**Hand-over after the customer visit**

The customer builds platforms for university vision groups and fits each one to a single lab. They want a research mobile robot: a wheeled base with bumpers, a tower, a ring of 24 sonars, and a camera that looks into a mirror to see all round. They take ten a year and often change what stands on the base.

**Where it runs:** dry indoor floors. It must pass an 800 mm doorway 2.0 m high, turn round in a 1.1 m corridor, and take 1:12 ramps and the bevelled 12.7 mm sills that access standards allow. Mass at most 100 kg.

**Motion:** 0.8 m/s on a cleared floor, 0.25 m/s among people. If its front, rear or corners touch someone at the slower speed, it must stop before anything hard reaches them. It needs an emergency stop, must hold on a ramp without power, and must be pushable by hand when switched off. A 50 N push at 1.4 m height must not rock it.

**Sensing:** the sonars sit 0.75 to 1.0 m above the floor, to catch tables. The camera's viewpoint is above 1.5 m. It sees the floor from 1 m out and up to 10 degrees above level, in every direction.

**Power:** four hours' running at 24 V. The labs own 24 V, 4 A chargers and recharge overnight. One person changes the batteries, lifting no more than 15 kg at a time.

**Service:** wiring and fuses must be reachable with the tower standing.

**Cost:** 9,000 euros for parts and assembly. Any tooling must pay for itself within the first twenty robots.

---

**What the floor and the people ask**

At the 100 kg limit a 1:12 ramp takes 981 N / 12 = 82 N, plus about 20 N of rolling drag. Rocking is worst for a light robot, so I check it at the low end of my estimate, 80 kg: 50 for the base and 30 for the tower. A corner bump is set at 650 N, about twice the drives' peak thrust. The stress it puts into the bumper and its lugs has still to be worked out.

**1. Turning in 1.1 m: drive wheels in the middle**

Two driven wheels stand at mid-length with a castor near each corner. The bumper corners sweep a 954 mm circle. With the axle moved back to the rear castors, the same body would sweep 1.35 m, which fails.

**2. Keeping the tyres down: sprung upright slides**

On a ramp's edge the castors touch 205 mm ahead of the axle and 265 mm behind it, so the wheels must move 205 × 265 / 470 / 12 = 9.6 mm. Rigid wheels would hang in the air.

A trailing arm is simpler. But 133 N of braking at a 75 mm pivot height on a 150 mm arm shifts the tyre load by 67 N. The two drive units are one design turned half round, so one tyre would gain what the other loses, and the robot would veer.

Each unit therefore slides on two 16 mm shafts with long ball bushes, 12.9 mm up and 13.1 mm down.
- Two 1.2 N/mm springs, compressed 42 mm, give 101 N. With about 55 N of unit weight, each tyre carries 157 N.
- At 9.6 mm of fall 134 N remains, so at a grip of 0.6 the pair pulls 161 N against the 102 N needed.
- Peak thrust of 160 N, 125 mm below the guide plate, bends two shafts to about 27 MPa at their tapped ends.

**3. Motors that fit between the wheels**

Only 62 mm lies between the robot's middle plane and the coupling bell, and a motor with brake and encoder is 163 mm long. Right-angle reducers lay the motors fore and aft.

| Per wheel | Needed | Given |
|---|---|---|
| Torque on the ramp | 51 N × 0.075 m = 3.8 N m | 6 N m rated, 12 peak |
| Speed | 0.8 m/s | 2,600 rpm / 20 on a 150 mm wheel: 1.0 m/s |
| Coupling | 12 N m | 12.5 N m |

The coupling's margin is thin, so the shocks of stops and reversals must be worked out with its maker's service factor before release, and a stronger one fitted if they exceed its rating, with a wider bell if it is larger, as the bore is only 36 mm for a coupling of 32. Two 6004 bearings carry the wheel, so the reducer carries no weight. A 0.5 N m spring-applied brake behind each motor gives 10 N m at the wheel.

**4. Batteries low and outboard**

Two 12 V, 38 Ah lead blocks hold 912 Wh. Four hours at an estimated 150 W takes 600. Above the drives they would raise the mass, so they hang outside the wheels, 38 mm off the floor, and slide out sideways. Each weighs 12.5 kg. Lead is chosen over lithium for cost.

**5. Stopping inside the bumper**

Foam 63 mm thick covers a 4 mm contact strip, which leaves 59 mm to crush. At 100 kg and a grip of 0.6 the brakes give 1.9 m/s². From 0.25 m/s that is 17 mm, plus 10 mm for an estimated 40 ms of delay. The controller's limit among people is 0.25 m/s for every fit-out: at 100 kg, 0.3 would take 36 mm on the level and 54 down a 1:12 ramp. It holds at the bumper corners too: in a spin they are 477 mm from the middle and the wheels 170, so they move 2.8 times as fast, and the wheels keep to 0.09 m/s. Each bumper is a rolled aluminium band welded on a horseshoe plate, bolted to the frame in the middle and at both ends.

About 360 mm of each side lies between the bumpers' contact strips, and a turn could press a leg there. Each battery door therefore carries a 270 mm contact strip under a foam pad 36 mm thick, between its screws and 4 mm less proud than the bumpers. The 45 mm left at each end is narrower than a leg. In a spin at the limit the pad's ends swing out at 0.07 m/s, with 32 mm to crush; this is to be tested with the bumpers. The door comes off, so the strip plugs into the stop loop behind it, and the robot does not run without its doors.

**6. A tower in tiers**

A self-supporting folded tower would have fewer pieces, but changing one section would mean a new shell. Slotted posts between plates carry the load instead, and thin blue panels only cover them. Each tier joins the next by four M6.

The sonar ring is two 12 mm ABS discs, 540 mm across, with 24 printed holders between them. The three driver boards lie inside, so the transducer leads stay short. Aluminium sleeves take the M6 preload, since ABS would creep.

**7. Mirror above, camera below**

The camera looks up inside a clear tube at a 56 mm hyperbolic mirror whose outer focus lies in the lens. The tube has no post to block the view. Cast tube varies, so it is clear of its spigots and centred by radial screws. The mirror can slide 1.5 mm each way, and is centred with a live picture before the cap goes on.

**8. Processes for ten a year**

- Frame: 25 mm square steel tube, sawn, drilled and welded; steel brackets laser cut and folded.
- Panels, tray and deck: laser-cut aluminium, folded where needed. This asks for constant thickness and bend reliefs.
- Base cover: vacuum-formed ABS with 3 degrees of draft. An injection mould could not pay back in twenty robots. The battery doors are sawn from the same kind of forming, so they need no second tool.
- Drive brackets milled; axles, hubs and the acetal camera-head pieces turned.
- Bumper foam: moulded, with a slide for the hollows in its back. One mould serves both ends. The door pads have one section from end to end, so they are cut from a foam block and need no mould.

Bought: gear motors, brakes, encoders, ball bushes, castors, batteries, amplifiers, computer, converters, transducers, camera and lens.

**9. Cables**

- Motor, brake and encoder leads drop through two tray grommets, with slack for the suspension.
- The tower loom climbs through the service opening and a 40 mm hole on the tower's axis. Only the camera's two leads run up the column.
- Stop buttons, bumper relays and door relays lie in one loop that drops the motor contactor and applies both brakes.

**Order of assembly**

1. Weld and coat the frame; fit nuts and castors.
2. Build each drive unit on the bench, tighten its shafts last, and screw it under its rail on two dowels.
3. Slide in the electronics tray; thread the battery straps.
4. Fit cover and bumpers; connect them through the top opening and the front hatch.
5. Add deck, lower box, middle box, ring and column.
6. Build the head on its top plate, centre the mirror, and screw it on.
7. Connect the tower, close the rear panel, slide in the batteries, and plug in the doors as they go on.

**Service:** four screws free the lower box's rear panel. A 270 × 200 mm opening below it reaches the amplifiers, contactor and charge fuse. The front hatch reaches the controller's plugs, and the battery fuses are behind the side doors.

**Check against the brief**

| Target | Verdict |
|---|---|
| Doorway 800 × 2,000 mm | Met: 740 wide and 1,812 high |
| 1.1 m corridor | Met: 954 mm |
| 100 kg | Met by estimate: 80 to 90 kg; to be weighed |
| 1:12 ramp | Met: travel, torque and grip |
| 12.7 mm sill | Rise not shown: with the wheels on a narrow sill and all castors on the floor, the wheels must rise 12.7 mm, and 2 mm rubber buffers let them rise 12.9. With 3 mm buffers the rise would run out at 11.9 and the robot would rock. That leaves 0.2 mm for errors in welds, castors and tyres, so the rise must be measured, and the castors shimmed where it falls short. Climbing is missed from a standstill at 100 kg: the front castors carry 376 N, so a 1:2 bevel asks for 188 N plus 20 of drag, and the tyres pull 2 × 157 × 0.6 = 188. Stronger springs must load the tyres more, with rocking worked out again, before climbing is tested |
| 0.8 m/s | Met: 1.0 m/s |
| Soft stop at 0.25 m/s | Met by calculation: 27 of 59 mm on the level, and 39 of 59 down a 1:12 ramp at 100 kg; to be tested. Foam 20 mm thinner would have only those 39 mm, and foam cannot crush flat. At a grip of 0.5 instead of 0.6 the ramp would take 51 of 59, so this too needs the sill's stronger springs, and must be tested on the ramp |
| Emergency stop | Met: the button on the cover is only 0.2 m above the floor, so the middle box has one on each side, 0.7 m up, in the same loop |
| Hold on a ramp | Met: tyres hold 161 N at a grip of 0.6, against 82 N |
| Push by hand when off | Met with charged batteries, by a key switch; missed without, as the brakes stay on. Each brake needs a sprung hand release, with one pull for both outside the cover, so that one person can hold it and push; room for them has to be worked out |
| 50 N at 1.4 m | Met: castors carry 785 − 314 = 471 N, × 0.19 m / 1.4 m = 64 N |
| 24 sonars, 0.75 to 1.0 m | Met: 868 mm |
| Viewpoint above 1.5 m | Met: 1.74 m |
| View | Met: floor from 0.74 m, where 1 m is asked, and about 16 degrees up, where 10 are |
| Four hours at 24 V | Met by calculation with new batteries: 66% of the rated capacity, or about 80% of what lead gives at this rate. They must be changed before age takes a fifth, and the 150 W is to be measured |
| Overnight charge | Met by calculation: 25 Ah at 4 A is 6.3 hours, plus the slow finish |
| 15 kg lift | Met: under 13 kg with clamps |
| Access, tower standing | Met for the fuses and for the plugs in the base and lower box; missed for the wiring in the ring and column, which must be taken apart from above. The upper ring disc needs six lidded openings, one between each two neighbouring spacers, and the column one; the stiffness left has to be worked out. Missed too for the stop buttons' wiring in the middle box, as its side panels are held by nuts and screws inside. Each must be screwed on from outside instead, into clinch nuts in the bowed panels' flanges and in a separate foot, with slack in the leads, so that it comes off with its button |
| 9,000 euros; tooling payback | Not costed. Lead batteries, the single forming tool and folded panels serve it, but parts and assembly must be priced before release, and the forming tool and the foam mould each set against what they save on twenty robots |

**Trade-offs I accept:** from full speed the foam cannot absorb the stop, so that speed is for cleared floors only. The mirror must be centred again whenever its plug has been out.

The model that follows does not have the brakes' hand releases, the openings in ring and column or the middle box's outside screws yet. All three hold up its release: the brief asks for them, and the room for the brake releases and the stiffness of the ring are still open. The stronger springs aren't in it either, and hold it up too.

design.py (build123d, millimetres) builds the pieces and their assembly, and ends with product, the parts list, where each made piece names the folder of its shop programs. Its other words: bodies: what moves as one, the first standing still; joins: how the copies of a body hold; joints: a tree, each at 0 in the pose drawn; stops: copies that meet at the end of a range; couples: gears, screws, belts and cables; rolls: how it runs on the floor; springs: their two ends; cables: drawn only; order: each copy with the way it comes from, and how far; show: about six seconds of the product at work; along: threaded on before the wire is fixed; yearly: how many are made in a year; spec: the ratings, loads, sizes and flows of such a product; drives: what moves each axis; unit: two parts of one bought reducer or screw; tolerances: datums, sizes and fits that matter, by piece. Part 1 of 4:

FILE: design.py
"""Indoor research robot: a two-wheel base with bumpers, a blue tower, a ring of 24 sonars and a mirror camera. x is forward, y to the left."""

import math

from build123d import *


# ---- Stock and screws
SKIN = 1.52  # blue panels, control panel, battery trays
SKIN_R = 1.6  # their inner bend radius
SHEET = 2.28  # electronics tray, processor plate, bumper lugs
SHEET_R = 2.5
STRIP = 3.04  # bumper bands
PLATE = 4.76  # deck, white top and bumper plates
SLAB = 12  # ring discs and top plate
BOARD = 1.6
PITCH = {3: 0.5, 4: 0.7, 5: 0.8, 6: 1, 8: 1.25}
CORE = {3: 2.5, 4: 3.3, 5: 4.2, 6: 5, 8: 6.8}
CLEAR = {3: 3.4, 4: 4.5, 5: 5.5, 6: 6.6, 8: 9}
SINK = {4: 9, 6: 13.5}  # countersinks for ISO 10642
CAP_HEAD = {3: (5.5, 3, 2.5), 4: (7, 4, 3), 5: (8.5, 5, 4), 6: (10, 6, 5), 8: (13, 8, 6)}  # ISO 4762: across, high, key
BUTTON_HEAD = {3: (5.7, 1.65, 2), 4: (7.6, 2.2, 2.5), 5: (9.5, 2.75, 3), 6: (10.5, 3.3, 4), 8: (14, 4.4, 5)}  # ISO 7380
RIVET_NUT = {5: (7, 10, 1, 13, 5.5), 6: (9, 13, 1.5, 15.5, 6.5), 8: (11, 16, 1.5, 18, 8)}  # hole, head, its height, length, thread
CLINCH = {3: (4.2, 6.3, 1.5), 4: (5.4, 7.9, 2), 6: (8.7, 11, 4)}  # self-clinching nut: hole, across, high
CLINCH_HOLE = CLINCH[4][0]
STANDOFF_HOLE = 4.2  # M3 self-clinching standoff
LOOM_HOLE = 40  # on the tower's axis
LIMITER_D, LIMITER_HEAD_D, LIMITER_HEAD, LIMITER_TIGHT = 11, 18, 4, 0.04  # metal sleeves carry the preload of each M6 through the ABS
WASHER = {6: (18, 6.4, 1.6), 8: (30, 8.4, 1.5)}  # large washers: across, bore, thickness
LEAD_IN = 0.5

# ---- Castors and welded frame
CASTOR_X, CASTOR_Y = 235, 220  # under the cover's low corners
CASTOR_H, CASTOR_D, CASTOR_W, CASTOR_TRAIL = 100, 75, 25, 30
CASTOR_PLATE, CASTOR_PLATE_T, CASTOR_BOLTS = (77, 67), 2.5, (61.5, 51.5)
PAD, PAD_T = (84, 74), 7.94
TUBE, TUBE_WALL, TUBE_R = 25, 1.5, 3  # square steel tube
BEAM_L, BEAM_Z = 510, CASTOR_H + PAD_T  # across, on the castor pads; each _Z is an underside
RAIL_L, RAIL_Y, RAIL_Z = 590, 128, BEAM_Z + TUBE  # fore and aft, on the beams
TOP_L, TOP_X, TOP_Z = 536, 157.5, 247  # across, under the cover's top
UPRIGHT_L = TOP_Z - RAIL_Z - TUBE
NOSE_L, NOSE_X, NOSE_Z = 2 * RAIL_Y + TUBE, (RAIL_L - TUBE) / 2, 30  # across, behind each bumper
LEG_L = RAIL_Z - NOSE_Z - TUBE
NOSE_BOLTS = (-100, -50, 0, 50, 100)
COVER_BOLT_Y, DECK_BOLT_Y = 160, 200
VENT_D = 4  # lets the air out of closed tubes in welding

# ---- Batteries, outboard of the wheels
BATTERY, BATTERY_POLE_X, BATTERY_POLE_D, BATTERY_POLE_H = (280, 97, 174), 110, 18, 10
HANGER_L, HANGER_W, HANGER_Y, HANGER_Z, HANGER_H = 2 * TOP_X - TUBE, 76, 200, 36, 232
HANGER_WINDOW, HANGER_SILL = (250, 110), 74
BATTERY_Y, BATTERY_TOP = HANGER_Y + SKIN + BATTERY[1] / 2, HANGER_Z + SKIN + BATTERY[2]
BATTERY_FACE = BATTERY_Y + BATTERY[1] / 2
HANDLE, HANDLE_BAR = (84, 20, 18), 4
POLE_CLAMP, MINUS_CLAMP_H, FUSE_CLAMP_H = 32, 20, 34  # insulated clamps cover both poles; the plus one holds the fuse
CONNECTOR, CONNECTOR_NOSE, CONNECTOR_BOLTS, CONNECTOR_CORES, CONNECTOR_Y = (48, 37, 16), (14, 33, 10), 19, 16, 284  # each battery unplugs just inside its door
LEAD_X, LEAD_HOLE = -55, 20  # its leads pass the hanger in a grommet
SHELF_Y, SHELF_LIP, TONGUE_Y = HANGER_Y + 3.5, 16, 322
SCALLOP_X, SCALLOP_R = 105, 24  # fingers reach under the battery here
STRAP_X, STRAP_W, STRAP_T = 60, 25, 1.2

# ---- Drive unit: x along the bracket, y up, z outboard from the robot's middle plane
WHEEL_D, WHEEL_W, TRACK = 150, 36, 340
WHEEL_Z = (TRACK - WHEEL_W) / 2
HUB_D, HUB_L, HUB_DISH, HUB_HOLES, HUB_HOLE_D, HUB_PCD = 126, 26, 110, 6, 25, 76
TYRE_EDGE = 4
END_CAP_D, END_CAP_T = 32, 6
BRACKET_L, BRACKET_W, BOSS_R, BOSS_FILLET = 200, 40, 36, 9
BRACKET_Z = RAIL_Y - BRACKET_W / 2
BEARING_BORE, BEARING_D, BEARING_W, INNER_RING_D = 20, 42, 12, 27  # 6004
BEARING_LIP, BEARING_LIP_D, SPACER_D, SPACER_L = 3, 36, 26, 10
OUTER_BEARING_Z = BRACKET_Z + BRACKET_W - BEARING_LIP - BEARING_W
INNER_BEARING_Z = OUTER_BEARING_Z - SPACER_L - BEARING_W
SLIP = 0.04  # clearance of pilots and the wheel seat
COLLAR_D, COLLAR_Z = 25, OUTER_BEARING_Z + BEARING_W
STUB_D, STUB_L, STUB_Z = 14, 16, 91  # the axle's end in the coupling
AXLE_L, AXLE_THREAD = WHEEL_Z + HUB_L - 1 - STUB_Z, 18
WHEEL_KEY, WHEEL_KEY_Z = (6, 20, 3.5, 2.8), WHEEL_Z + 12.5  # DIN 6885: width, length, depth in shaft and in hub
STUB_KEY, STUB_KEY_Z = (5, 12, 3, 2.3), STUB_Z + STUB_L / 2
CIRCLIP = {20: (19, 1.2, 1.3, 2.6, 4), 28: (26.6, 1.5, 1.6, 3.2, 4.7)}  # DIN 471: groove, thickness, groove width, ring width, lug
COUPLING_D, COUPLING_L, COUPLING_HUB = 32, 41, 15.5
BELL_D, BELL_L, BELL_SPIGOT, BELL_RECESS, BELL_PCD = 68, 46, 2.8, 3, 56
BELL_Z = BRACKET_Z - BELL_L
BELL_BOLT_SINK, BELL_BOLT_BORE = 6, 9.5
REDUCER, REDUCER_W, REDUCER_NECK, RATIO = 70, 60, 35, 20
MOTOR_D, MOTOR_L, MOTOR_X, MOTOR_Z = 63, 120, REDUCER / 2 + REDUCER_NECK, BELL_Z - REDUCER_W / 2
MOTOR_SHAFT, MOTOR_LEAD = 6, 100  # the lead leaves this far from the motor's face
BRAKE_D, BRAKE_L, BRAKE_PCD, BRAKE_DISC, BRAKE_PLATE = 46, 25, 40, 4, 2.5
ENCODER_D, ENCODER_L, ENCODER_FLANGE = 30, 18, 3

# ---- Suspension
# Each unit slides upright on two shafts, so that neither drive nor brake torque changes its tyre's load. A 1:12 ramp asks for 9.6 of fall or rise, a bevelled 12.7 sill for 7.2 of fall and 12.7 of rise.
GUIDE_X, GUIDE_D, GUIDE_L, GUIDE_THREAD = 80, 16, 102, 18
GUIDE_PLATE, GUIDE_PLATE_T, GUIDE_PLATE_R = (250, 32), 8, 4
GUIDE_PLATE_Z = RAIL_Z - GUIDE_PLATE_T
GUIDE_POSITION = 0.03  # tolerance of the pilots and of the bush bores; the pilots' play takes up both when the shafts are tightened through their bushes
PILOT_D, PILOT_DEEP, SEAT_DEEP, SEAT_PLAY = GUIDE_D + 2 * GUIDE_POSITION, 4, 2, 1  # a bored pilot locates each shaft, and a loose seat each spring
GUIDE_TOP, SPRING_TOP = GUIDE_PLATE_Z + PILOT_DEEP, GUIDE_PLATE_Z + SEAT_DEEP
GUIDE_BOLT_X, DOWEL_X, DOWEL_D, DOWEL_L, DOWEL_PLAY = (20, 105), 117, 5, 12, 0.3  # the plate is screwed under its rail; two dowels set the wheel's toe to about 0.1 degrees
BUSH_D, BUSH_L, BUSH_SPAN = 28, 70, 53  # long linear ball bush, and its length over the ring grooves
BUSH_Z, ARM_H = (WHEEL_D - BUSH_L) / 2, BUSH_SPAN - 2 * CIRCLIP[BUSH_D][2] - 0.2
BUFFER_T = 2
RISE, FALL = GUIDE_PLATE_Z - BUFFER_T - BUSH_Z - BUSH_L, GUIDE_TOP - GUIDE_L - BUSH_Z
SPRING_X, SPRING_WIRE, SPRING_D, SPRING_COILS, SPRING_FREE = 48, 2, 24, 13, 115
POCKET_D, POCKET_DEEP = 26, ARM_H - 4
SPRING_Z = (WHEEL_D + ARM_H) / 2 - POCKET_DEEP
SPRING_L = SPRING_TOP - SPRING_Z

# ---- Base cover: four drafted lobes, each half length and half width at the skirt, top, corner and edge radius
SKIRT_Z, COVER_TOP, COVER_WALL, COVER_DRAFT, COVER_BLEND = 32, 277, 4, 3, 4
SHELF_TOP = 165
LOW_LOBE = (318, 296, SHELF_TOP, 80, 12)
SIDE_LOBE = (192, 301, COVER_TOP, 24, 12)
POD_LOBE = (159, 332, 262, 14, 14)
END_LOBE = (326, 141, COVER_TOP, 10, 10)
SLOPE_X, SLOPE_ANGLE = 262, 24  # the end lobe falls away from here
PANEL, PANEL_DOWN = (46, 232), 26.5  # the pale control panel, and its middle down the rear slope
FITTINGS = {"switch": (-88, 23), "reset": (-54, 16), "charge": (-24, 16), "joystick": (6, 16), "release": (36, 16)}  # y and thread
FITTING_DEEP = 28
STOP_AT, STOP_D, STOP_DEEP = (266, -228), 22, 47
DECK_SPACER_D, DECK_SPACER_HOLE = 16, 19
DOOR_Y, DOOR_SEAM = 306, 1  # each pod's outer face comes off, and the battery slides out
DOOR_PAD, DOOR_PAD_Z, DOOR_PAD_RIM, DOOR_SOCKET = (270, 60, 36), 100, 8, (30, 16, 14)  # each door has a contact strip under foam, and the strip's socket behind
STAY_W, STAY_FLANGE, STAY_SCREW = 40, 18, 11  # two stays hold each door
LOWER_STAY, UPPER_STAY = (BATTERY_FACE + 0.5, HANGER_Z + SKIN, 1), (HANGER_Y + SKIN, 250, -1)  # root's y, outer face's z, flange up or down
LOWER_STAY_W, STAY_BOLT_X, STAY_BOLT_Y = 80, 28, 313  # the lower one is also the battery's lip, and unscrews
CONNECTOR_Z = UPPER_STAY[1] - SKIN - CONNECTOR[2] / 2
SERVICE, SERVICE_Z, SERVICE_R, LID, LID_BOLTS = (84, 190), 188, 12, (104, 226), (72, 210)  # a hatch in the front leads to the controller's plugs
INSERT_D, INSERT_L = 4, 4  # heat-set, M3
# The lower box's rear panel comes off by four screws. An opening in the deck and the cover's top then lets a hand and a straight driver down to every unit on the tray
ACCESS, ACCESS_X, ACCESS_R = (270, 200), -105, 15

# ---- Bumpers
BUMPER_X, BUMPER_Y, BUMPER_R, BUMPER_END = 395, 370, 155, 163
BUMPER_Z, BUMPER_H, FOAM_T, FOAM_EDGE = 25, 105, 63, 10
BAND_X, BAND_Y, BAND_R = BUMPER_X - FOAM_T, BUMPER_Y - FOAM_T, BUMPER_R - FOAM_T
BAND_END, BAND_H, BAND_FOOT_X = 168, 94, NOSE_X - TUBE / 2
BAND_Z, BAND_HOLE = NOSE_Z - RIVET_NUT[6][2], 7.5  # the wide holes let the band be set square to the cover
BAND_EAR, BAND_EAR_BOLT, CASTOR_ROOM = (150, 250, 285), (160, 265), 71  # the plate passes round each castor to an ear on the battery hanger
LUG, LUG_W = (25, 40), 22  # its reach and height
SENSOR_Z, SENSOR_H, SENSOR_T, SENSOR_END = 70, 16, 4, 180  # contact strip behind the foam
SENSOR_LEAD_Y, SENSOR_LEAD_Z, SENSOR_LEAD_HOLE, SENSOR_PLUG_HOLE, GROOVE_H = 40, SENSOR_Z + SENSOR_H / 2, 10, 18, SENSOR_H + 1
HOLLOW_Z, HOLLOW_TOP, HOLLOW_DEEP, RIB_H = 32, 116, 12, 12  # the foam's back is hollow, and a rib brings a push onto the strip
RELIEF = 3

# ---- Electronics tray
TRAY, TRAY_LIP, TRAY_BOLT_Y = (500, 216), 20, 88
TRAY_Z = RAIL_Z + RIVET_NUT[5][2]
TRAY_TOP = TRAY_Z + SHEET
MOTOR_HOLE_AT, MOTOR_HOLE = (175, -78), 30
FLANGE_T = 2.5  # the feet of bought units
# Each unit: length, width, height, screws apart, and its terminals on top
AMPLIFIER = (110, 76, 25, 120, {"supply": (-42, 0), "motor": (10, 0), "signal": (42, 0)})
CONTACTOR = (44, 40, 44, 56, {"in": (-11, 9), "out": (11, 9), "coil": (0, -11)})
BLOCK_WAYS = ["frame", "from contactor", "to contactor", "right amplifier", "5 V converter", "controller", "12 V converter", "from fuse", "to switch", "from switch", "charge", "battery",
              "left amplifier", "release"]
BLOCK = (158, 34, 26, 170, {way: (11 * (k - 6.5), 0) for k, way in enumerate(BLOCK_WAYS)})
CHARGE_FUSE = (40, 20, 24, 52, {"in": (-14, 0), "out": (14, 0)})
BUMPER_SOCKET = (30, 16, 14, 42, {"plug": (-8, 0), "loom": (8, 0)})  # takes the rear bumper's short lead
CONVERTER = (140, 98, 38, 152, {"in": (58, 0), "out": (58, 24), "out 2": (58, -24)})
TERMINAL, TERMINAL_H = 9, 6
TRAY_UNITS = {"right amplifier": (AMPLIFIER, -40, -52, 0), "left amplifier": (AMPLIFIER, -40, 52, 0), "contactor": (CONTACTOR, -203, -58, -90), "block": (BLOCK, -125, -5.5, 90),
              "charge fuse": (CHARGE_FUSE, -188, 18, 90), "bumper socket": (BUMPER_SOCKET, -215, 10, 90)}  # unit, x, y, turn

# ---- Boards: size, screws apart, and their plugs
CONTROLLER, CONTROLLER_HOLES, CONTROLLER_X, CONTROLLER_T = (160, 120), (150, 110), 135, 2
CONTROLLER_PLUGS = {"supply": (-70, 36), "contactor": (-70, 12), "left brake": (-70, -8), "right brake": (-70, -28), "stop button": (-57, -52), "front bumper": (-38, -52),
                    "rear bumper": (-21, -52), "reset": (0, -52), "right amplifier": (24, -52), "right encoder": (50, -52), "release": (-50, 52), "joystick": (-2, 52),
                    "left amplifier": (24, 52), "left encoder": (50, 52), "serial": (72, 0), "tower stop": (-26, 52), "left door": (72, 30), "right door": (72, -30)}
PROCESSOR, PROCESSOR_HOLES, PROCESSOR_Y = (120, 80), (110, 70), -85
HATCH, HATCH_PLATE, HATCH_BOLTS = (128, 88), (156, 104), (142, 70)  # the processor drops through the white top on its plate
PROCESSOR_PLUGS = {"supply": (-30, -32), "serial": (30, -32), "bank 1": (32, 28), "bank 2": (0, 28), "bank 3": (-32, 28)}
DRIVER, DRIVER_HOLES, DRIVER_R, CHANNELS, CHANNEL_PITCH = (156, 96), (146, 86), 148, 8, 16
DRIVER_PLUGS = {"bank": (0, -39), **{f"channel {k + 1}": (CHANNEL_PITCH * (3.5 - k), 41) for k in range(CHANNELS)}}
PLUG_H = 7  # sockets stand this high on their boards
BOARD_HOLE, BOARD_CORNER, STANDOFF_L, PILLAR_L, PILLAR_THREAD = 3.2, 3, 12, 8, 7

# ---- Lower box
BOX, BOX_Z, BOX_TOP = (530, 510), 280, 580
BOX_H = BOX_TOP - PLATE - BOX_Z
SIDE_PANEL_L, END_PANEL_L = 520, 488  # the corners stay open, and show the posts
HEM, HEM_END, HEM_BOLT = 20, 8, 12  # flanges: width, width beside the posts, screw from the face
PANEL_HEM_L, PANEL_BOLTS = 436, 400
DECK, DECK_Z = (522, 502), BOX_Z + SKIN
DECK_TOP = DECK_Z + PLATE
DECK_WINDOWS = [(140, (150, 220)), (ACCESS_X, ACCESS)]  # x and size
DECK_SPACER_Z = TOP_Z + TUBE + RIVET_NUT[8][2]
POST, POST_SLOT, POST_THREAD = 20, 6, 20  # slotted aluminium profile
BOX_POSTS = (490, 470)
BOX_POST_L = BOX_TOP - PLATE - DECK_TOP
COMPUTER, COMPUTER_X, COMPUTER_FEET, MOUNT_H = (200, 260, 90), 140, (160, 278), 15
COMPUTER_PORTS = {"network": -100, "base": -30, "sonar": 0, "video": 30, "supply": 95}
DECK_UNITS = {"12 V converter": (CONVERTER, -55, 160, 0), "5 V converter": (CONVERTER, -55, -160, 0)}
FLOOR_CABLE_D, CLIP_AT, CLIP_REACH = 7, (-222, -248.7), 11.5
FLOOR_CABLE_DROP = [(-296, -300, 215), (-330, -352, 140), (-400, -345, 65)]
FLOOR_CABLE_LOOP = [(-440, -255), (-535, -205), (-570, -285), (-490, -365), (-385, -350), (-210, -355), (-90, -375), (100, -380), (245, -390), (340, -360)]

# ---- Middle box
WAIST_X, WAIST_H = 102, 252  # half length at the flat sides
BOW_ANGLE, BOW_R, BOW_HEM = 12, 1150, 24
WAIST_PANEL_L, WAIST_FOOT_L, WAIST_BOLTS = 2 * WAIST_X - 4, 110, 70
WAIST_STUDS, WAIST_POSTS = (2 * WAIST_X - 28, 192), (184, 280)
WAIST_SHORT = 0.4  # the panels end this far under the ring

# ---- Sonar ring
RING_D, RING_Z, RING_GAP, SONARS = 540, BOX_TOP + WAIST_H, 48, 24
RING_MID, RING_TOP = RING_Z + SLAB + RING_GAP / 2, RING_Z + 2 * SLAB + RING_GAP
RING_EYE = 130
HOLDER_R, HOLDER_W, HOLDER_T, HOLDER_LIP, HOLDER_WINDOW, HOLDER_PLAY = 263, 50, 16, 2, 39, 0.4
TENON, TENON_L, TENON_BEVEL, MORTISE_R = (26, 6), 4, 1.6, 2.5
SONAR_D, SONAR_T, SONAR_TABS = 43, 8.3, 4
CUSHION_T, CUSHION_SET, SNAP_WIRE = 2, 1.4, 1.6  # the foam washer, free and squeezed
SNAP_Z = HOLDER_LIP + CUSHION_SET + SONAR_T + SNAP_WIRE / 2
BANK_ANGLES = [(CHANNELS * k + 3.5) * 360 / SONARS for k in range(SONARS // CHANNELS)]
RING_SPACERS, RING_SPACER_R, RING_SPACER_D, RING_SPACER_THREAD = 6, 220, 16, 16

# ---- Column and camera head
COLUMN, COLUMN_H, COLUMN_POSTS, COLUMN_HEM_L, COLUMN_SEAM = 204, 461, 170, 100, 0.3
TOP_PLATE, TOP_PLATE_Z = 218, RING_TOP + COLUMN_H
FOOT_D, FOOT_H, FOOT_SPIGOT, FOOT_Z = 162, 20, 4, TOP_PLATE_Z + SLAB
HEAD_PCD, HEAD_HOLE, HEAD_PLAY = 110, 25, 0.2
GLASS_D, GLASS_WALL, GLASS_L, GLASS_Z = 127, 3, 399, FOOT_Z + FOOT_H
GLASS_PLAY, GLASS_HOLE_PLAY = 2, 0.2  # cast tube strays by 1.8 in its bore, so it is clear of its spigots; three radial pins centre each end
SLEEVE_D, SLEEVE_BORE, SLEEVE_L, SLEEVE_THREAD = GLASS_D - 2 * GLASS_WALL - GLASS_PLAY, 100, 143, 12
WELL_D, WELL_DEEP, SLEEVE_ROOF, SLEEVE_EYE = 84, 17, 6, 32  # fingers reach both rings of the lens in the well
GLASS_BOLT_H, GLASS_BOLT_ANGLE = 43, 0  # three screws above the foot
SHOULDER_D, SHOULDER_L = 5, 6
CAP_D, CAP_H, CAP_SKIRT, CAP_EDGE = 162, 38, 22, 3
CAP_BOLT_DOWN, CAP_BOLT_ANGLE = 11, 60  # three screws under the tube's top
PLUG_L, PLUG_DISH, PLUG_FLOOR = 42, 92, 14
PLUG_FLANGE_D, PLUG_FLANGE = 128.4, 4  # rests on the tube's end
CAP_DEPTH = CAP_SKIRT + PLUG_FLANGE
PLUG_Z = GLASS_Z + GLASS_L - PLUG_L
MIRROR_D, MIRROR_A, MIRROR_B, MIRROR_RIM = 56, 95, 38, 2  # a hyperboloid: its outer focus lies in the lens
MIRROR_BOSS_D, MIRROR_BOSS, MIRROR_THREAD = 20, 6, 13
MIRROR_FLOAT, MIRROR_WASHER = 1.5, (17, 6.4, 3)  # with the cap off and the plug pinned by the cap's screws, the mirror is slid onto the lens's axis from above
CAMERA, CAMERA_L, LENS_D, LENS_L = 44, 70, 30, 42
CAMERA_BOSS, CAMERA_BOLTS, CAMERA_THREAD = 4, (34, 34), 8  # it hangs under the sleeve's roof by its front face
WELL_Z = GLASS_Z + SLEEVE_L - WELL_DEEP
CAMERA_Z = WELL_Z - SLEEVE_ROOF - CAMERA_L
LENS_RING = 1  # brings the mirror, 200 away, into focus
C_MOUNT = 25.4  # 1"-32

UP, DOWN = (Align.CENTER, Align.CENTER, Align.MIN), (Align.CENTER, Align.CENTER, Align.MAX)
SIDES, FLIP = (1, -1), Rot(180, 0, 0)


# ======== Sketches and features that several pieces share
def half_section(*corners):
    """A closed outline of (radius, z) corners, to be revolved about z."""
    with BuildSketch(Plane.XZ) as section:
        with BuildLine():
            Polyline(*corners, close=True)
        make_face()
    return section.sketch


def bent(plane, corners, thickness, radii):
    """The section of a bent sheet. Its outer face runs through the corners and turns left at each; radii are the inner ones."""
    outer = [Vector(*p) for p in corners]
    lefts = [Vector(0, 0, 1).cross(b - a).normalized() for a, b in zip(outer, outer[1:])]
    inner = [p + (m + n) * (thickness / (1 + m.dot(n))) for p, m, n in zip(outer, lefts[:1] + lefts, lefts + lefts[-1:])]
    with BuildSketch(plane) as section:
        with BuildLine():
            Polyline(*outer, *inner[::-1], close=True)
        make_face()
        for out, inside, radius in zip(outer[1:], inner[1:], radii):
            fillet(section.vertices().sort_by_distance(inside)[0], radius)
            fillet(section.vertices().sort_by_distance(out)[0], radius + thickness)
    return section.sketch


def drill_depth(d, thread):
    return thread + 3 * PITCH[d]


def tapped_hole(d, thread):
    """A blind thread down from z = 0, with its deeper core hole and the drill's point."""
    r, deep = CORE[d] / 2, drill_depth(d, thread)
    with BuildPart() as hole:
        revolve(half_section((0, 0), (d / 2, 0), (d / 2, -thread), (r, -thread), (r, -deep), (0, -deep - 0.6 * r)), Axis.Z)
    return hole.part


def rims(part, z, radius=None):
    """The round edges about z at that height, or the one of that radius."""
    found = part.edges().filter_by(GeomType.CIRCLE).filter_by(lambda e: (e.arc_center - Vector(0, 0, z)).length < 0.001)
    return found.filter_by(lambda e: radius is None or abs(e.radius - radius) < 0.001)


def grid(pitch):
    return [(sx * pitch[0] / 2, sy * pitch[1] / 2) for sx in SIDES for sy in SIDES]


def above(points, z):
    return [Pos(x, y, z) for x, y in points]


def below(points, z):
    return [Pos(x, y, z) * FLIP for x, y in points]


def polar(radius, angle):
    return radius * math.cos(math.radians(angle)), radius * math.sin(math.radians(angle))


def turned_about(point, angle, origin=(0, 0)):
    v = Vector(*point).rotate(Axis.Z, angle)
    return origin[0] + v.X, origin[1] + v.Y


def unit_screws(units):
    return [turned_about((s * unit[3] / 2, 0), turn, (x, y)) for unit, x, y, turn in units.values() for s in SIDES]


def radial(radius, angle, z):
    """A place whose z points away from the tower's axis."""
    return Rot(0, 0, angle) * Pos(radius, 0, z) * Rot(0, 90, 0)


# Hole patterns that a plate and its screws share
TRAY_BOLTS = grid((2 * CASTOR_X, 2 * TRAY_BOLT_Y))
MOTOR_HOLES = [turned_about(MOTOR_HOLE_AT, a) for a in (0, 180)]
CONTROLLER_FEET = [(CONTROLLER_X + x, y) for x, y in grid(CONTROLLER_HOLES)]
COVER_BOLTS, DECK_BOLTS = grid((2 * TOP_X, 2 * COVER_BOLT_Y)), grid((2 * TOP_X, 2 * DECK_BOLT_Y))
HEM_BOLTS = grid((PANEL_BOLTS, BOX[1] - 2 * HEM_BOLT)) + grid((BOX[0] - 2 * HEM_BOLT, PANEL_BOLTS))
COMPUTER_BOLTS = [(COMPUTER_X + x, y) for x, y in grid(COMPUTER_FEET)]
CLIP_BOLT = (CLIP_AT[0], CLIP_AT[1] + CLIP_REACH)
WAIST_FEET = grid((WAIST_BOLTS, BOX[1] - 2 * HEM_BOLT))
HATCH_FEET = [(x, PROCESSOR_Y + y) for x, y in grid(HATCH_BOLTS)]
DRIVER_FEET = [turned_about((x, DRIVER_R + y), a - 90) for a in BANK_ANGLES for x, y in grid(DRIVER_HOLES)]
RING_BOLTS = [polar(RING_SPACER_R, BANK_ANGLES[0] + k * 360 / RING_SPACERS) for k in range(RING_SPACERS)]
COLUMN_BOLTS = [polar(COLUMN / 2 - HEM_BOLT, a) for a in (180, 270, 0, 90)]
COLUMN_CORNERS = grid((COLUMN_POSTS, COLUMN_POSTS))
HEAD_BOLTS = [polar(HEAD_PCD / 2, a) for a in (90, 210, 330)]
BELL_BOLTS = [polar(BELL_PCD / 2, 45 + 90 * k) for k in range(4)]
BRAKE_BOLTS = [polar(BRAKE_PCD / 2, a) for a in (90, 210, 330)]
GUIDE_SEATS, SPRING_SEATS, DOWEL_SEATS = ([(s * x, 0) for s in SIDES] for x in (GUIDE_X, SPRING_X, DOWEL_X))
GUIDE_BOLTS = [(s * x, 0) for x in GUIDE_BOLT_X for s in SIDES]
STAY_BOLTS = [(s * STAY_BOLT_X, STAY_BOLT_Y) for s in SIDES]
SOCKET_BOLTS = [(0, CONNECTOR_Y + s * CONNECTOR_BOLTS / 2) for s in SIDES]
EAR_BOLTS = [(BAND_EAR_BOLT[0], s * BAND_EAR_BOLT[1]) for s in SIDES]
PLATE_BOLTS = [(NOSE_X, y) for y in NOSE_BOLTS]
REAR_SLOPE = Pos(-SLOPE_X, 0, COVER_TOP - SKIRT_Z) * Rot(0, -SLOPE_ANGLE, 0) * Pos(-PANEL_DOWN, 0, 0)  # on the cover


# ======== Frame
def frame_tube(length, holes=()):
    """Square tube along x. holes: x, diameter and the wall, 1 for the upper and -1 for the lower."""
    with BuildPart() as tube:
        with BuildSketch(Plane.YZ):
            RectangleRounded(TUBE, TUBE, TUBE_R)
            RectangleRounded(TUBE - 2 * TUBE_WALL, TUBE - 2 * TUBE_WALL, TUBE_R - TUBE_WALL, mode=Mode.SUBTRACT)
        extrude(amount=length / 2, both=True)
        for x, d, wall in holes:
            with Locations((x, 0, wall * TUBE / 2)):
                Cylinder(d / 2, TUBE / 2, mode=Mode.SUBTRACT)
    return tube.part


HEAD_WAY = BUTTON_HEAD[8][0] + 1  # the guide plate's screws drop through the rail's upper wall, and the heads of the shafts' screws stand in its lower one
RAIL_HOLES = [(x, d, wall) for places, d, wall in ((GUIDE_BOLTS, HEAD_WAY, 1), (GUIDE_BOLTS, CLEAR[8], -1), (GUIDE_SEATS, HEAD_WAY, -1), (DOWEL_SEATS, DOWEL_D + DOWEL_PLAY, -1)) for x, _ in places]
BEAM_HOLES = [(s * TRAY_BOLT_Y, RIVET_NUT[5][0], 1) for s in SIDES]
TOP_HOLES = [(s * y, RIVET_NUT[d][0], 1) for y, d in ((COVER_BOLT_Y, 5), (DECK_BOLT_Y, 8)) for s in SIDES]
NOSE_HOLES = [(y, RIVET_NUT[6][0], -1) for y in NOSE_BOLTS]
VENT_HOLES = [(0, VENT_D, 1)]


def make_frame_rail():
    return frame_tube(RAIL_L, RAIL_HOLES)


def make_castor_beam():
    return frame_tube(BEAM_L, BEAM_HOLES)


def make_top_beam():
    return frame_tube(TOP_L, TOP_HOLES)


def make_bumper_beam():
    return frame_tube(NOSE_L, NOSE_HOLES)


def make_frame_upright():
    return frame_tube(UPRIGHT_L, VENT_HOLES)


def make_frame_leg():
    return frame_tube(LEG_L, VENT_HOLES)


def make_castor_pad():
    with BuildPart() as pad:
        with BuildSketch():
            RectangleRounded(*PAD, 8)
            with Locations(*grid(CASTOR_BOLTS)):
                Circle(8 / 2, mode=Mode.SUBTRACT)  # M8
        extrude(amount=PAD_T)
    return pad.part


def make_guide_plate():
    """Screwed and dowelled under the rail. z = 0 is its underside, with a pilot for each shaft and a seat for each spring."""
    with BuildPart() as plate:
        with BuildSketch():
            RectangleRounded(*GUIDE_PLATE, GUIDE_PLATE_R)
        extrude(amount=GUIDE_PLATE_T)
        with Locations(*below(GUIDE_SEATS, 0)):
            CounterSinkHole(PILOT_D / 2, PILOT_D / 2 + LEAD_IN, PILOT_DEEP, counter_sink_angle=90)  # H7
        with Locations(*SPRING_SEATS):
            Cylinder((SPRING_D + SEAT_PLAY) / 2, SEAT_DEEP, align=UP, mode=Mode.SUBTRACT)
        for places, d in ((GUIDE_SEATS, CLEAR[8]), (GUIDE_BOLTS, 8), (DOWEL_SEATS, DOWEL_D)):  # clear, M8, H7
            with Locations(*places):
                Hole(d / 2)
    return plate.part


def make_bumper_lug():
    """An angle on the end of a battery hanger, at x = 0; a bumper plate is screwed under it."""
    reach, high = LUG
    with BuildPart() as lug:
        extrude(bent(Plane.XZ, [(0, high), (0, 0), (reach, 0)], SHEET, [SHEET_R]), amount=LUG_W / 2, both=True)
        with Locations((BAND_EAR_BOLT[0] - HANGER_L / 2, 0)):
            Hole(CLINCH[6][0] / 2)
    return lug.part


def make_battery_hanger():
    """The wall between wheel and battery, on y = 0, with two ends that hang from the top beams."""
    half = HANGER_L / 2
    with BuildPart() as hanger:
        extrude(bent(Plane.XY, [(-half, HANGER_W), (-half, 0), (half, 0), (half, HANGER_W)], SKIN, [SKIN_R] * 2), amount=HANGER_H, dir=(0, 0, 1))
        with BuildSketch(Plane.XZ):
            with Locations((0, HANGER_SILL + HANGER_WINDOW[1] / 2)):
                RectangleRounded(*HANGER_WINDOW, 20)
            with Locations((LEAD_X, CONNECTOR_Z - HANGER_Z)):
                Circle(LEAD_HOLE / 2)
        extrude(amount=2 * SKIN, both=True, mode=Mode.SUBTRACT)
    return hanger.part


def make_battery_shelf():
    """Open toward the door, so that the battery slides straight out. A tongue carries the lower stay."""
    half, back = HANGER_L / 2 - SKIN, HANGER_Y + SKIN
    with BuildPart() as shelf:
        extrude(bent(Plane.XZ.offset(-SHELF_Y), [(-half, SHELF_LIP), (-half, 0), (half, 0), (half, SHELF_LIP)], SKIN, [SKIN_R] * 2), amount=BATTERY_FACE - SHELF_Y, dir=(0, 1, 0))
        with Locations((0, back)):
            for length, front in ((2 * half - 4 * RELIEF, BATTERY_FACE), (LOWER_STAY_W, TONGUE_Y)):
                Box(length, front - back, SKIN, align=(Align.CENTER, Align.MIN, Align.MIN))
        with Locations(*[(s * SCALLOP_X, BATTERY_FACE) for s in SIDES]):
            Hole(SCALLOP_R)
        with Locations(*STAY_BOLTS):
            Hole(CLINCH_HOLE / 2)
    return shelf.part


def door_face(z, wall=0):
    """A place on the left door's outer face, or wall inside it, with its z outward."""
    return Pos(0, POD_LOBE[1] - (z - SKIRT_Z) * math.tan(math.radians(COVER_DRAFT)), z) * Rot(COVER_DRAFT - 90, 0, 0) * Pos(0, 0, -wall)


def door_stay(stay, width, bolts, d, lip=False):
    """A strip that reaches out to the door, with a flange along the door's slope."""
    root, z, up = stay
    corner, tip = (door_face(level).position.Y - COVER_WALL / math.cos(math.radians(COVER_DRAFT)) for level in (z, z + up * STAY_FLANGE))
    corners = [(root, z + up * STAY_FLANGE)] * lip + [(root, z), (corner, z), (tip, z + up * STAY_FLANGE)]
    with BuildPart() as strip:
        extrude(bent(Plane.YZ, corners[::up], SKIN, [SKIN_R] * (1 + lip)), amount=width / 2, both=True)
        with Locations(door_face(z + up * STAY_SCREW, COVER_WALL)):
            Cylinder(CLINCH_HOLE / 2, 3 * SKIN, mode=Mode.SUBTRACT)
        with Locations(*above(bolts, z)):
            Cylinder(d / 2, 3 * SKIN, mode=Mode.SUBTRACT)
    return strip.part


DOOR_BOLTS = [door_face(z + up * STAY_SCREW) for _, z, up in (LOWER_STAY, UPPER_STAY)]


def make_lower_door_stay():
    return door_stay(LOWER_STAY, LOWER_STAY_W, STAY_BOLTS, CLEAR[4], lip=True)


def make_upper_door_stay():
    return door_stay(UPPER_STAY, STAY_W, SOCKET_BOLTS, CLINCH[3][0])


def make_electronics_tray():
    half = TRAY[1] / 2
    with BuildPart() as tray:
        extrude(bent(Plane.YZ, [(-half, TRAY_LIP), (-half, 0), (half, 0), (half, TRAY_LIP)], SHEET, [SHEET_R] * 2), amount=TRAY[0] / 2, both=True)
        for places, d in ((TRAY_BOLTS, CLEAR[5]), (MOTOR_HOLES, MOTOR_HOLE), (unit_screws(TRAY_UNITS), CLINCH_HOLE), (CONTROLLER_FEET, STANDOFF_HOLE)):
            with Locations(*places):
                Cylinder(d / 2, SHEET, align=UP, mode=Mode.SUBTRACT)
    return tray.part


# ======== Drive unit
def make_drive_bracket():
    """The bearing boss on z, and an arm to each side with a pocket for a spring and a bore for a ball bush. z = 0 is the inboard face."""
    top = Pos(0, ARM_H / 2, BRACKET_W / 2) * Rot(-90, 0, 0)
    with BuildPart() as bracket:
        with BuildSketch() as outline:
            RectangleRounded(BRACKET_L, ARM_H, 2)
            Circle(BOSS_R)
            fillet(outline.vertices().filter_by(lambda v: BOSS_R / 2 < abs(v.X) < BOSS_R - 1), BOSS_FILLET)
        extrude(amount=BRACKET_W)
        Cylinder(BEARING_D / 2, BRACKET_W - BEARING_LIP, align=UP, mode=Mode.SUBTRACT)  # H7, for both bearings and the bell's spigot
        Cylinder(BEARING_LIP_D / 2, BRACKET_W, align=UP, mode=Mode.SUBTRACT)
        chamfer(rims(bracket, 0, BEARING_D / 2), LEAD_IN)
        with Locations(*[(x, y, BRACKET_W) for x, y in BELL_BOLTS]):
            CounterBoreHole(CLEAR[5] / 2, BELL_BOLT_BORE / 2, BELL_BOLT_SINK)
        with Locations(*[top * Pos(seat) for seat in SPRING_SEATS]):
            Cylinder(POCKET_D / 2, POCKET_DEEP, align=DOWN, mode=Mode.SUBTRACT)
        with Locations(*[top * Pos(seat) for seat in GUIDE_SEATS]):
            CounterSinkHole(BUSH_D / 2, BUSH_D / 2 + LEAD_IN, counter_sink_angle=90)  # H7
    return bracket.part


def make_wheel_axle():
    """z = 0 is the end in the coupling; both keyways face +y."""
    groove, _, groove_w, *_ = CIRCLIP[BEARING_BORE]
    stub, journal, seat = (STUB_D - SLIP / 2) / 2, BEARING_BORE / 2, (BEARING_BORE - SLIP) / 2
    clip, collar, wheel = (z - STUB_Z for z in (INNER_BEARING_Z, COLLAR_Z, WHEEL_Z))
    with BuildPart() as axle:
        revolve(half_section((0, 0), (stub, 0), (stub, STUB_L), (journal, STUB_L), (journal, clip - groove_w), (groove / 2, clip - groove_w), (groove / 2, clip), (journal, clip),
                             (journal, collar), (COLLAR_D / 2, collar), (COLLAR_D / 2, wheel), (seat, wheel), (seat, AXLE_L), (0, AXLE_L)), Axis.Z)
        chamfer(rims(axle, 0) + rims(axle, STUB_L, journal) + rims(axle, AXLE_L), LEAD_IN)
        for (width, length, depth, _), d, z in ((WHEEL_KEY, BEARING_BORE, WHEEL_KEY_Z), (STUB_KEY, STUB_D, STUB_KEY_Z)):
            with BuildSketch(Plane.ZX.offset(d / 2 - depth)):
                with Locations((z - STUB_Z, 0)):
                    SlotOverall(length, width)
            extrude(amount=depth, mode=Mode.SUBTRACT)
        with Locations((0, 0, AXLE_L)):
            add(tapped_hole(8, AXLE_THREAD), mode=Mode.SUBTRACT)
    return axle.part


def make_bearing_spacer():
    """Lies between the inner rings, so that both are pressed onto the axle with no load on the balls."""
    with BuildPart() as spacer:
        add(sleeve(SPACER_D, BEARING_BORE + 0.1, SPACER_L))
        chamfer(rims(spacer, SPACER_L, SPACER_D / 2), LEAD_IN)
    return spacer.part


def make_coupling_bell():
    """The reducer's pilot enters at z = 0; the spigot enters the bearing bore and shuts the bearings in."""
    bore, pilot, spigot, top = BEARING_LIP_D / 2, BEARING_D / 2, (BEARING_D - SLIP) / 2, BELL_L + BELL_SPIGOT
    with BuildPart() as bell:
        revolve(half_section((pilot, 0), (BELL_D / 2, 0), (BELL_D / 2, BELL_L), (spigot, BELL_L), (spigot, top), (bore, top), (bore, BELL_RECESS), (pilot, BELL_RECESS)), Axis.Z)
        chamfer(rims(bell, 0) + rims(bell, BELL_L, BELL_D / 2) + rims(bell, top, spigot), LEAD_IN)
        with Locations(*BELL_BOLTS):
            Hole(CLEAR[5] / 2)
    return bell.part


def make_wheel_hub():
    """Dished on the outboard side, where the end screw sits."""
    bore = BEARING_BORE / 2
    with BuildPart() as hub:
        revolve(half_section((bore, 0), (HUB_D / 2, 0), (HUB_D / 2, WHEEL_W), (HUB_DISH / 2, WHEEL_W), (HUB_DISH / 2, HUB_L), (bore, HUB_L)), Axis.Z)
        chamfer(rims(hub, 0) + rims(hub, WHEEL_W), LEAD_IN)
        with PolarLocations(HUB_PCD / 2, HUB_HOLES):
            Hole(HUB_HOLE_D / 2)
        Box(WHEEL_KEY[0], bore + WHEEL_KEY[3], HUB_L, align=(Align.CENTER, Align.MIN, Align.MIN), mode=Mode.SUBTRACT)
    return hub.part


def make_axle_end_cap():
    with BuildPart() as cap:
        Cylinder(END_CAP_D / 2, END_CAP_T, align=UP)
        chamfer(rims(cap, END_CAP_T), 2 * LEAD_IN)
        Hole(CLEAR[8] / 2)
    return cap.part


def make_wheel_tyre():
    with BuildPart() as tyre:
        Cylinder(WHEEL_D / 2, WHEEL_W, align=UP)
        fillet(tyre.edges().filter_by(GeomType.CIRCLE), TYRE_EDGE)
        Cylinder(HUB_D / 2 + 0.05, WHEEL_W, align=UP, mode=Mode.SUBTRACT)  # with room for the bond
    return tyre.part


def make_guide_shaft():
    """Hangs from its pilot in the guide plate; a washer under its lower end stops the wheel's fall."""
    with BuildPart() as shaft:
        Cylinder(GUIDE_D / 2, GUIDE_L, align=UP)  # h6
        chamfer(shaft.edges().filter_by(GeomType.CIRCLE), LEAD_IN)
        with Locations(FLIP, Pos(0, 0, GUIDE_L)):
            add(tapped_hole(8, GUIDE_THREAD), mode=Mode.SUBTRACT)
    return shaft.part


def make_suspension_spring():
    return sleeve(SPRING_D, SPRING_D - 2 * SPRING_WIRE, SPRING_L)


# ======== Cover and bumpers
def cover_lobe(lobe, wall, sloped=False):
    """One rounded, drafted block of the cover, wall inside its outer face. z = 0 is the skirt's edge."""
    half_x, half_y, top, corner, edge = lobe
    under, top = 10, top - SKIRT_Z
    grow = under * math.tan(math.radians(COVER_DRAFT)) - wall / math.cos(math.radians(COVER_DRAFT))
    with BuildPart() as block:
        with BuildSketch(Plane.XY.offset(-under)):
            Rectangle(2 * (half_x + grow), 2 * (half_y + grow))
        extrude(amount=top - wall + under, taper=COVER_DRAFT)
        for side in SIDES if sloped else ():
            normal = Vector(0, 0, 1).rotate(Axis.Y, side * SLOPE_ANGLE)
            split(bisect_by=Plane(Vector(side * SLOPE_X, 0, top) - normal * wall, z_dir=normal), keep=Keep.BOTTOM)
        if corner == edge:
            fillet(block.edges().filter_by(lambda e: e.center().Z > 0), edge - wall)
        else:
            fillet(block.edges().filter_by(lambda e: 0 < e.center().Z < top - wall - 1), corner - wall)
            fillet(block.faces().sort_by(Axis.Z)[-1].edges(), edge - wall)
    return block.part


def creases(body):
    """The edges above the skirt where two faces meet at an angle."""
    normals = {}
    for face in body.faces():
        for edge in face.edges():
            normals.setdefault(edge, []).append(face.normal_at(edge.position_at(0.5)))
    return [edge for edge, (one, other) in normals.items() if edge.position_at(0.5).Z > 0.1 and one.dot(other) < 0.999]


def cover_body(wall, plinth=0):
    """The cover as a solid: its outside for no wall, and the forming tool's shape for the whole wall and a plinth below the skirt."""
    with BuildPart() as body:
        for lobe in (LOW_LOBE, SIDE_LOBE, POD_LOBE):
            add(cover_lobe(lobe, wall))
        add(cover_lobe(END_LOBE, wall, sloped=True))
        split(bisect_by=Plane.XY.offset(-plinth))
        fillet(creases(body.part), COVER_BLEND + wall)
    return body.part


def front_face(y, z):
    """A place on the cover's front, with its z outward and its x downward."""
    return Pos(END_LOBE[0] - (z - SKIRT_Z) * math.tan(math.radians(COVER_DRAFT)), y, z - SKIRT_Z) * Rot(0, 90 - COVER_DRAFT, 0)


SERVICE_AT, ACCESS_AT = front_face(0, SERVICE_Z), Pos(ACCESS_X, 0, COVER_TOP - SKIRT_Z)


def cover_holes():
    """For each diameter, the holes' places on the outer face, with z outward."""
    top = COVER_TOP - SKIRT_Z
    holes = {STOP_D + 0.5: [Pos(*STOP_AT, SHELF_TOP - SKIRT_Z)], CLEAR[6]: above(COVER_BOLTS, top), DECK_SPACER_HOLE: above(DECK_BOLTS, top),
             SENSOR_PLUG_HOLE: [Rot(0, 0, a) * front_face(SENSOR_LEAD_Y, SENSOR_LEAD_Z) for a in (0, 180)], INSERT_D: [SERVICE_AT * Pos(bolt) for bolt in grid(LID_BOLTS)]}
    for y, d in FITTINGS.values():
        holes.setdefault(d + 1, []).append(REAR_SLOPE * Pos(0, y, 0))
    return holes


def make_base_cover():
    with BuildPart() as cover:
        add(cover_body(0))
        add(cover_body(COVER_WALL), mode=Mode.SUBTRACT)
        for d, places in cover_holes().items():
            with Locations(*places):
                Cylinder(d / 2, 3 * COVER_WALL, mode=Mode.SUBTRACT)
        with BuildSketch(Pos(SERVICE_AT.position) * Rot(0, COVER_DRAFT, 0) * Plane.YZ.location):  # square to the rear face, on which the cover stands for routing
            RectangleRounded(*SERVICE[::-1], SERVICE_R)
        extrude(amount=3 * COVER_WALL, both=True, mode=Mode.SUBTRACT)
        with BuildSketch(ACCESS_AT):
            RectangleRounded(*ACCESS, ACCESS_R)
        extrude(amount=3 * COVER_WALL, both=True, mode=Mode.SUBTRACT)
        for side in SIDES:
            split(bisect_by=Plane((0, side * DOOR_Y, 0), z_dir=(0, -side, 0)))
    return cover.part


def make_battery_door():
    """The outer face of the left pod."""
    with BuildPart() as door:
        add(cover_lobe(POD_LOBE, 0))
        add(cover_lobe(POD_LOBE, COVER_WALL), mode=Mode.SUBTRACT)
        split(bisect_by=Plane.XY)
        split(bisect_by=Plane((0, DOOR_Y + DOOR_SEAM, 0), z_dir=(0, 1, 0)))
        with Locations(*[Pos(0, 0, -SKIRT_Z) * bolt for bolt in DOOR_BOLTS]):
            CounterSinkHole(CLEAR[4] / 2, SINK[4] / 2, 2 * COVER_WALL, counter_sink_angle=90)
        with Locations(Pos(0, 0, -SKIRT_Z) * door_face(DOOR_PAD_Z)):
            Cylinder(SENSOR_LEAD_HOLE / 2, 3 * COVER_WALL, mode=Mode.SUBTRACT)
    return door.part


def make_door_foam():
    """A bar of one section on the door's face at z = 0. As in the bumpers, a rib brings a push onto the contact strip."""
    length, high, thick = DOOR_PAD
    half, lip, rib = high / 2, high / 2 - DOOR_PAD_RIM, RIB_H / 2
    with BuildPart() as foam:
        with BuildSketch(Plane.YZ) as section:
            Polygon((-half, 0), (-lip, 0), (-lip, HOLLOW_DEEP), (-rib, HOLLOW_DEEP), (-rib, SENSOR_T), (rib, SENSOR_T), (rib, HOLLOW_DEEP), (lip, HOLLOW_DEEP), (lip, 0), (half, 0),
                    (half, thick), (-half, thick), align=None)
            fillet(section.vertices().group_by(Axis.Y)[-1], FOAM_EDGE)
        extrude(amount=length / 2, both=True)
    return foam.part


def make_service_lid():
    with BuildPart() as lid:
        with BuildSketch():
            RectangleRounded(*LID, 8)
            with Locations(*grid(LID_BOLTS)):
                Circle(CLEAR[3] / 2, mode=Mode.SUBTRACT)
        extrude(amount=SKIN)
    return lid.part


def make_control_panel():
    with BuildPart() as panel:
        with BuildSketch():
            RectangleRounded(*PANEL, 4)
            for y, d in FITTINGS.values():
                with Locations((0, y)):
                    Circle(d / 2 + 0.15, mode=Mode.SUBTRACT)
        extrude(amount=SKIN)
    return panel.part


def bumper_plan(z, out, end, thickness):
    """A U round the robot's front, whose outer face lies out beyond the band's."""
    x, y = BAND_X + out, BAND_Y + out
    return bent(Plane.XY.offset(z), [(end, -y), (x, -y), (x, y), (end, y)], thickness, [BAND_R + out - thickness] * 2)


def band_block(z, high, ahead=0, wider=0, radius=BAND_R):
    """The room within the band from the robot's middle on, moved ahead and widened."""
    with BuildPart() as block:
        with BuildSketch(Plane.XY.offset(z)) as plan:
            Rectangle(BAND_X + ahead, 2 * (BAND_Y + wider), align=(Align.MIN, Align.CENTER))
            fillet(plan.vertices().group_by(Axis.X)[-1], radius)
        extrude(amount=high)
    return block.part


def foam_hollows():
    """The groove for the contact strip, and a hollow under and over its rib, which runs out in the corners."""
    middle = SENSOR_LEAD_Z - BUMPER_Z
    spans = [(HOLLOW_Z - BUMPER_Z, middle - RIB_H / 2), (middle + RIB_H / 2, HOLLOW_TOP - BUMPER_Z)]
    return [band_block(middle - GROOVE_H / 2, GROOVE_H, SENSOR_T, SENSOR_T, BAND_R + SENSOR_T), *(band_block(low, top - low, HOLLOW_DEEP, -RELIEF) for low, top in spans)]


def make_bumper_foam():
    with BuildPart() as foam:
        extrude(bumper_plan(0, FOAM_T, BUMPER_END, FOAM_T), amount=BUMPER_H, dir=(0, 0, 1))
        fillet(foam.edges().filter_by(Axis.Z).group_by(Axis.X)[0].filter_by(lambda e: abs(e.center().Y) > BAND_Y + 1), 2 * FOAM_EDGE)
        flanks = foam.edges().filter_by(lambda e: abs(e.center().Z - BUMPER_H / 2) > BUMPER_H / 2 - 0.01)
        fillet(flanks.filter_by(lambda e: not on_band(e)), FOAM_EDGE)
        for hollow in foam_hollows():
            add(hollow, mode=Mode.SUBTRACT)
    return foam.part


def on_band(edge):
    """True for an edge of the foam that lies against the band."""
    at = edge.position_at(0.5)
    return math.hypot(max(at.X - BAND_X + BAND_R, 0), max(abs(at.Y) - BAND_Y + BAND_R, 0)) < BAND_R + 0.1


def make_bumper_band():
    """Carries the foam, and is welded on the bumper plate from end to end."""
    with BuildPart() as band:
        extrude(bumper_plan(0, 0, BAND_END, STRIP), amount=BAND_H, dir=(0, 0, 1))
        with Locations(Pos(BAND_X, SENSOR_LEAD_Y, SENSOR_LEAD_Z - BAND_Z) * Rot(0, 90, 0)):
            Cylinder(SENSOR_LEAD_HOLE / 2, 4 * STRIP, mode=Mode.SUBTRACT)
    return band.part

def make_bumper_plate():
    """A horseshoe under the skirt. It braces the band's corners and wings, and takes a bump to the bumper beam and the hangers."""
    ear_x, ear_in, ear_out = BAND_EAR
    with BuildPart() as plate:
        with BuildSketch() as plan:
            with Locations((BAND_END, 0)):
                Rectangle(BAND_X - BAND_END, 2 * BAND_Y, align=(Align.MIN, Align.CENTER))
            fillet(plan.vertices().group_by(Axis.X)[-1], BAND_R)
            with Locations((ear_x, 0)):
                Rectangle(BAND_FOOT_X - ear_x, 2 * ear_out, align=(Align.MIN, Align.CENTER))
                Rectangle(BAND_FOOT_X - ear_x, 2 * ear_in, align=(Align.MIN, Align.CENTER), mode=Mode.SUBTRACT)
            with Locations(*[(CASTOR_X, s * CASTOR_Y) for s in SIDES]):
                Circle(CASTOR_ROOM, mode=Mode.SUBTRACT)
            with Locations(*PLATE_BOLTS, *EAR_BOLTS):
                Circle(BAND_HOLE / 2, mode=Mode.SUBTRACT)
        extrude(amount=PLATE)
    return plate.part


# ======== Tower
def post_section():
    """20 mm profile with a T-slot in each face and a port for M6."""
    with BuildSketch() as section:
        Rectangle(POST, POST)
        chamfer(section.vertices(), 1)
        with PolarLocations(0, 4):
            Polygon((5, -3.5), (7, -5.5), (8.2, -5.5), (8.2, -POST_SLOT / 2), (POST / 2, -POST_SLOT / 2), (POST / 2, POST_SLOT / 2), (8.2, POST_SLOT / 2), (8.2, 5.5), (7, 5.5), (5, 3.5),
                    align=None, mode=Mode.SUBTRACT)
        Circle(CORE[6] / 2, mode=Mode.SUBTRACT)
    return section.sketch


def tier_post(length):
    with BuildPart() as post:
        extrude(post_section(), amount=length)
        with Locations((0, 0, 0), (0, 0, length - POST_THREAD)):
            Cylinder(6 / 2, POST_THREAD, align=UP, mode=Mode.SUBTRACT)  # M6
    return post.part


def make_lower_post():
    return tier_post(BOX_POST_L)


def make_middle_post():
    return tier_post(WAIST_H)


def make_column_post():
    return tier_post(COLUMN_H)


def make_deck_spacer():
    return sleeve(DECK_SPACER_D, CLEAR[8], DECK_Z - DECK_SPACER_Z)


DECK_THREADS = HEM_BOLTS + COMPUTER_BOLTS + unit_screws(DECK_UNITS) + [CLIP_BOLT]  # M4


def make_deck_plate():
    with BuildPart() as deck:
        with BuildSketch():
            RectangleRounded(*DECK, 6)
            for x, size in DECK_WINDOWS:
                with Locations((x, 0)):
                    RectangleRounded(*size, ACCESS_R, mode=Mode.SUBTRACT)
            for places, d in ((DECK_BOLTS, CLEAR[8]), (grid(BOX_POSTS), CLEAR[6]), (DECK_THREADS, 4)):
                with Locations(*places):
                    Circle(d / 2, mode=Mode.SUBTRACT)
        extrude(amount=PLATE)
    return deck.part


def make_lower_box_top():
    with BuildPart() as top:
        with BuildSketch():
            RectangleRounded(*BOX, 3)
            with Locations((0, PROCESSOR_Y)):
                RectangleRounded(*HATCH, 5, mode=Mode.SUBTRACT)
            for places, d in (([(0, 0)], LOOM_HOLE), (grid(WAIST_POSTS), CLEAR[6]), (WAIST_FEET + HATCH_FEET, 4)):
                with Locations(*places):
                    Circle(d / 2, mode=Mode.SUBTRACT)
        extrude(amount=PLATE)
        for places, d in ((grid(BOX_POSTS), 6), (HEM_BOLTS, 4)):
            with Locations(*[(x, y, PLATE) for x, y in places]):
                CounterSinkHole(CLEAR[d] / 2, SINK[d] / 2, counter_sink_angle=90)
    return top.part


def make_processor_plate():
    with BuildPart() as plate:
        with BuildSketch():
            RectangleRounded(*HATCH_PLATE, 6)
            for pitch, d in ((HATCH_BOLTS, CLEAR[4]), (PROCESSOR_HOLES, STANDOFF_HOLE)):
                with Locations(*grid(pitch)):
                    Circle(d / 2, mode=Mode.SUBTRACT)
        extrude(amount=SHEET)
    return plate.part


def lower_panel(length):
    """Its face lies on y = 0. The lower flange reaches under the deck and the upper one under the white top."""
    with BuildPart() as panel:
        for hem, run in ((HEM_END, length), (HEM, PANEL_HEM_L)):
            extrude(bent(Plane.YZ, [(hem, BOX_H), (0, BOX_H), (0, 0), (hem, 0)], SKIN, [SKIN_R] * 2), amount=run / 2, both=True)
        for z, d in ((0, CLEAR[4]), (BOX_H - SKIN, CLINCH_HOLE)):
            with Locations(*[(s * PANEL_BOLTS / 2, HEM_BOLT, z) for s in SIDES]):
                Cylinder(d / 2, SKIN, align=UP, mode=Mode.SUBTRACT)
    return panel.part


def make_lower_side_panel():
    return lower_panel(SIDE_PANEL_L)


def make_lower_end_panel():
    return lower_panel(END_PANEL_L)


def make_middle_bowed_panel():
    """Rolled across the robot; a flange at each edge lies behind a side panel."""
    y = BOX[1] / 2 - SKIN
    apex = WAIST_X + y * math.tan(math.radians(BOW_ANGLE))
    with BuildPart() as panel:
        extrude(bent(Plane.XY, [(WAIST_X - BOW_HEM, -y), (WAIST_X, -y), (apex, 0), (WAIST_X, y), (WAIST_X - BOW_HEM, y)], SKIN, [SKIN_R, BOW_R, SKIN_R]), amount=WAIST_H - WAIST_SHORT, dir=(0, 0, 1))
        with BuildSketch(Plane.XZ):
            with Locations(*[(x, WAIST_H / 2 + z) for x, z in grid(WAIST_STUDS) if x > 0]):
                Circle(CLEAR[5] / 2)
        extrude(amount=BOX[1], both=True, mode=Mode.SUBTRACT)
    return panel.part


def make_middle_side_panel():
    high = WAIST_H - WAIST_SHORT
    with BuildPart() as panel:
        Box(WAIST_PANEL_L, SKIN, high, align=(Align.CENTER, Align.MIN, Align.MIN))
        Box(WAIST_FOOT_L + RELIEF, 4 * SKIN, SKIN + SKIN_R + 1, align=UP, mode=Mode.SUBTRACT)
        extrude(bent(Plane.YZ, [(0, high), (0, 0), (HEM, 0)], SKIN, [SKIN_R]), amount=(WAIST_FOOT_L - RELIEF) / 2, both=True)
        with Locations(*[(s * WAIST_BOLTS / 2, HEM_BOLT) for s in SIDES]):
            Hole(CLEAR[4] / 2)
        with BuildSketch(Plane.XZ):
            with Locations(*[(x, WAIST_H / 2 + z) for x, z in grid(WAIST_STUDS)]):
                Circle(4 / 2)  # flush-head studs, M4
            with Locations((0, WAIST_H / 2)):
                Circle((STOP_D + 0.5) / 2)  # emergency stop
        extrude(amount=2 * SKIN, both=True, mode=Mode.SUBTRACT)
    return panel.part


MORTISE = (TENON[1] + HOLDER_PLAY, TENON[0] + HOLDER_PLAY, TENON_L + 0.5)  # radial, along the rim, deep
MORTISE_X = HOLDER_R - TENON[1] / 2


def make_clamp_sleeve():
    """As long as the ABS is thick. Its head lies flush at z = 0, and takes the screw's."""
    shank, head = (LIMITER_D + LIMITER_TIGHT) / 2, LIMITER_HEAD_D / 2 - 0.1
    with BuildPart() as limiter:
        revolve(half_section((0, 0), (head, 0), (head, -LIMITER_HEAD), (shank, -LIMITER_HEAD), (shank, -SLAB), (0, -SLAB)), Axis.Z)
        chamfer(rims(limiter, -SLAB), LEAD_IN)
        CounterSinkHole(CLEAR[6] / 2, SINK[6] / 2, counter_sink_angle=90)
    return limiter.part
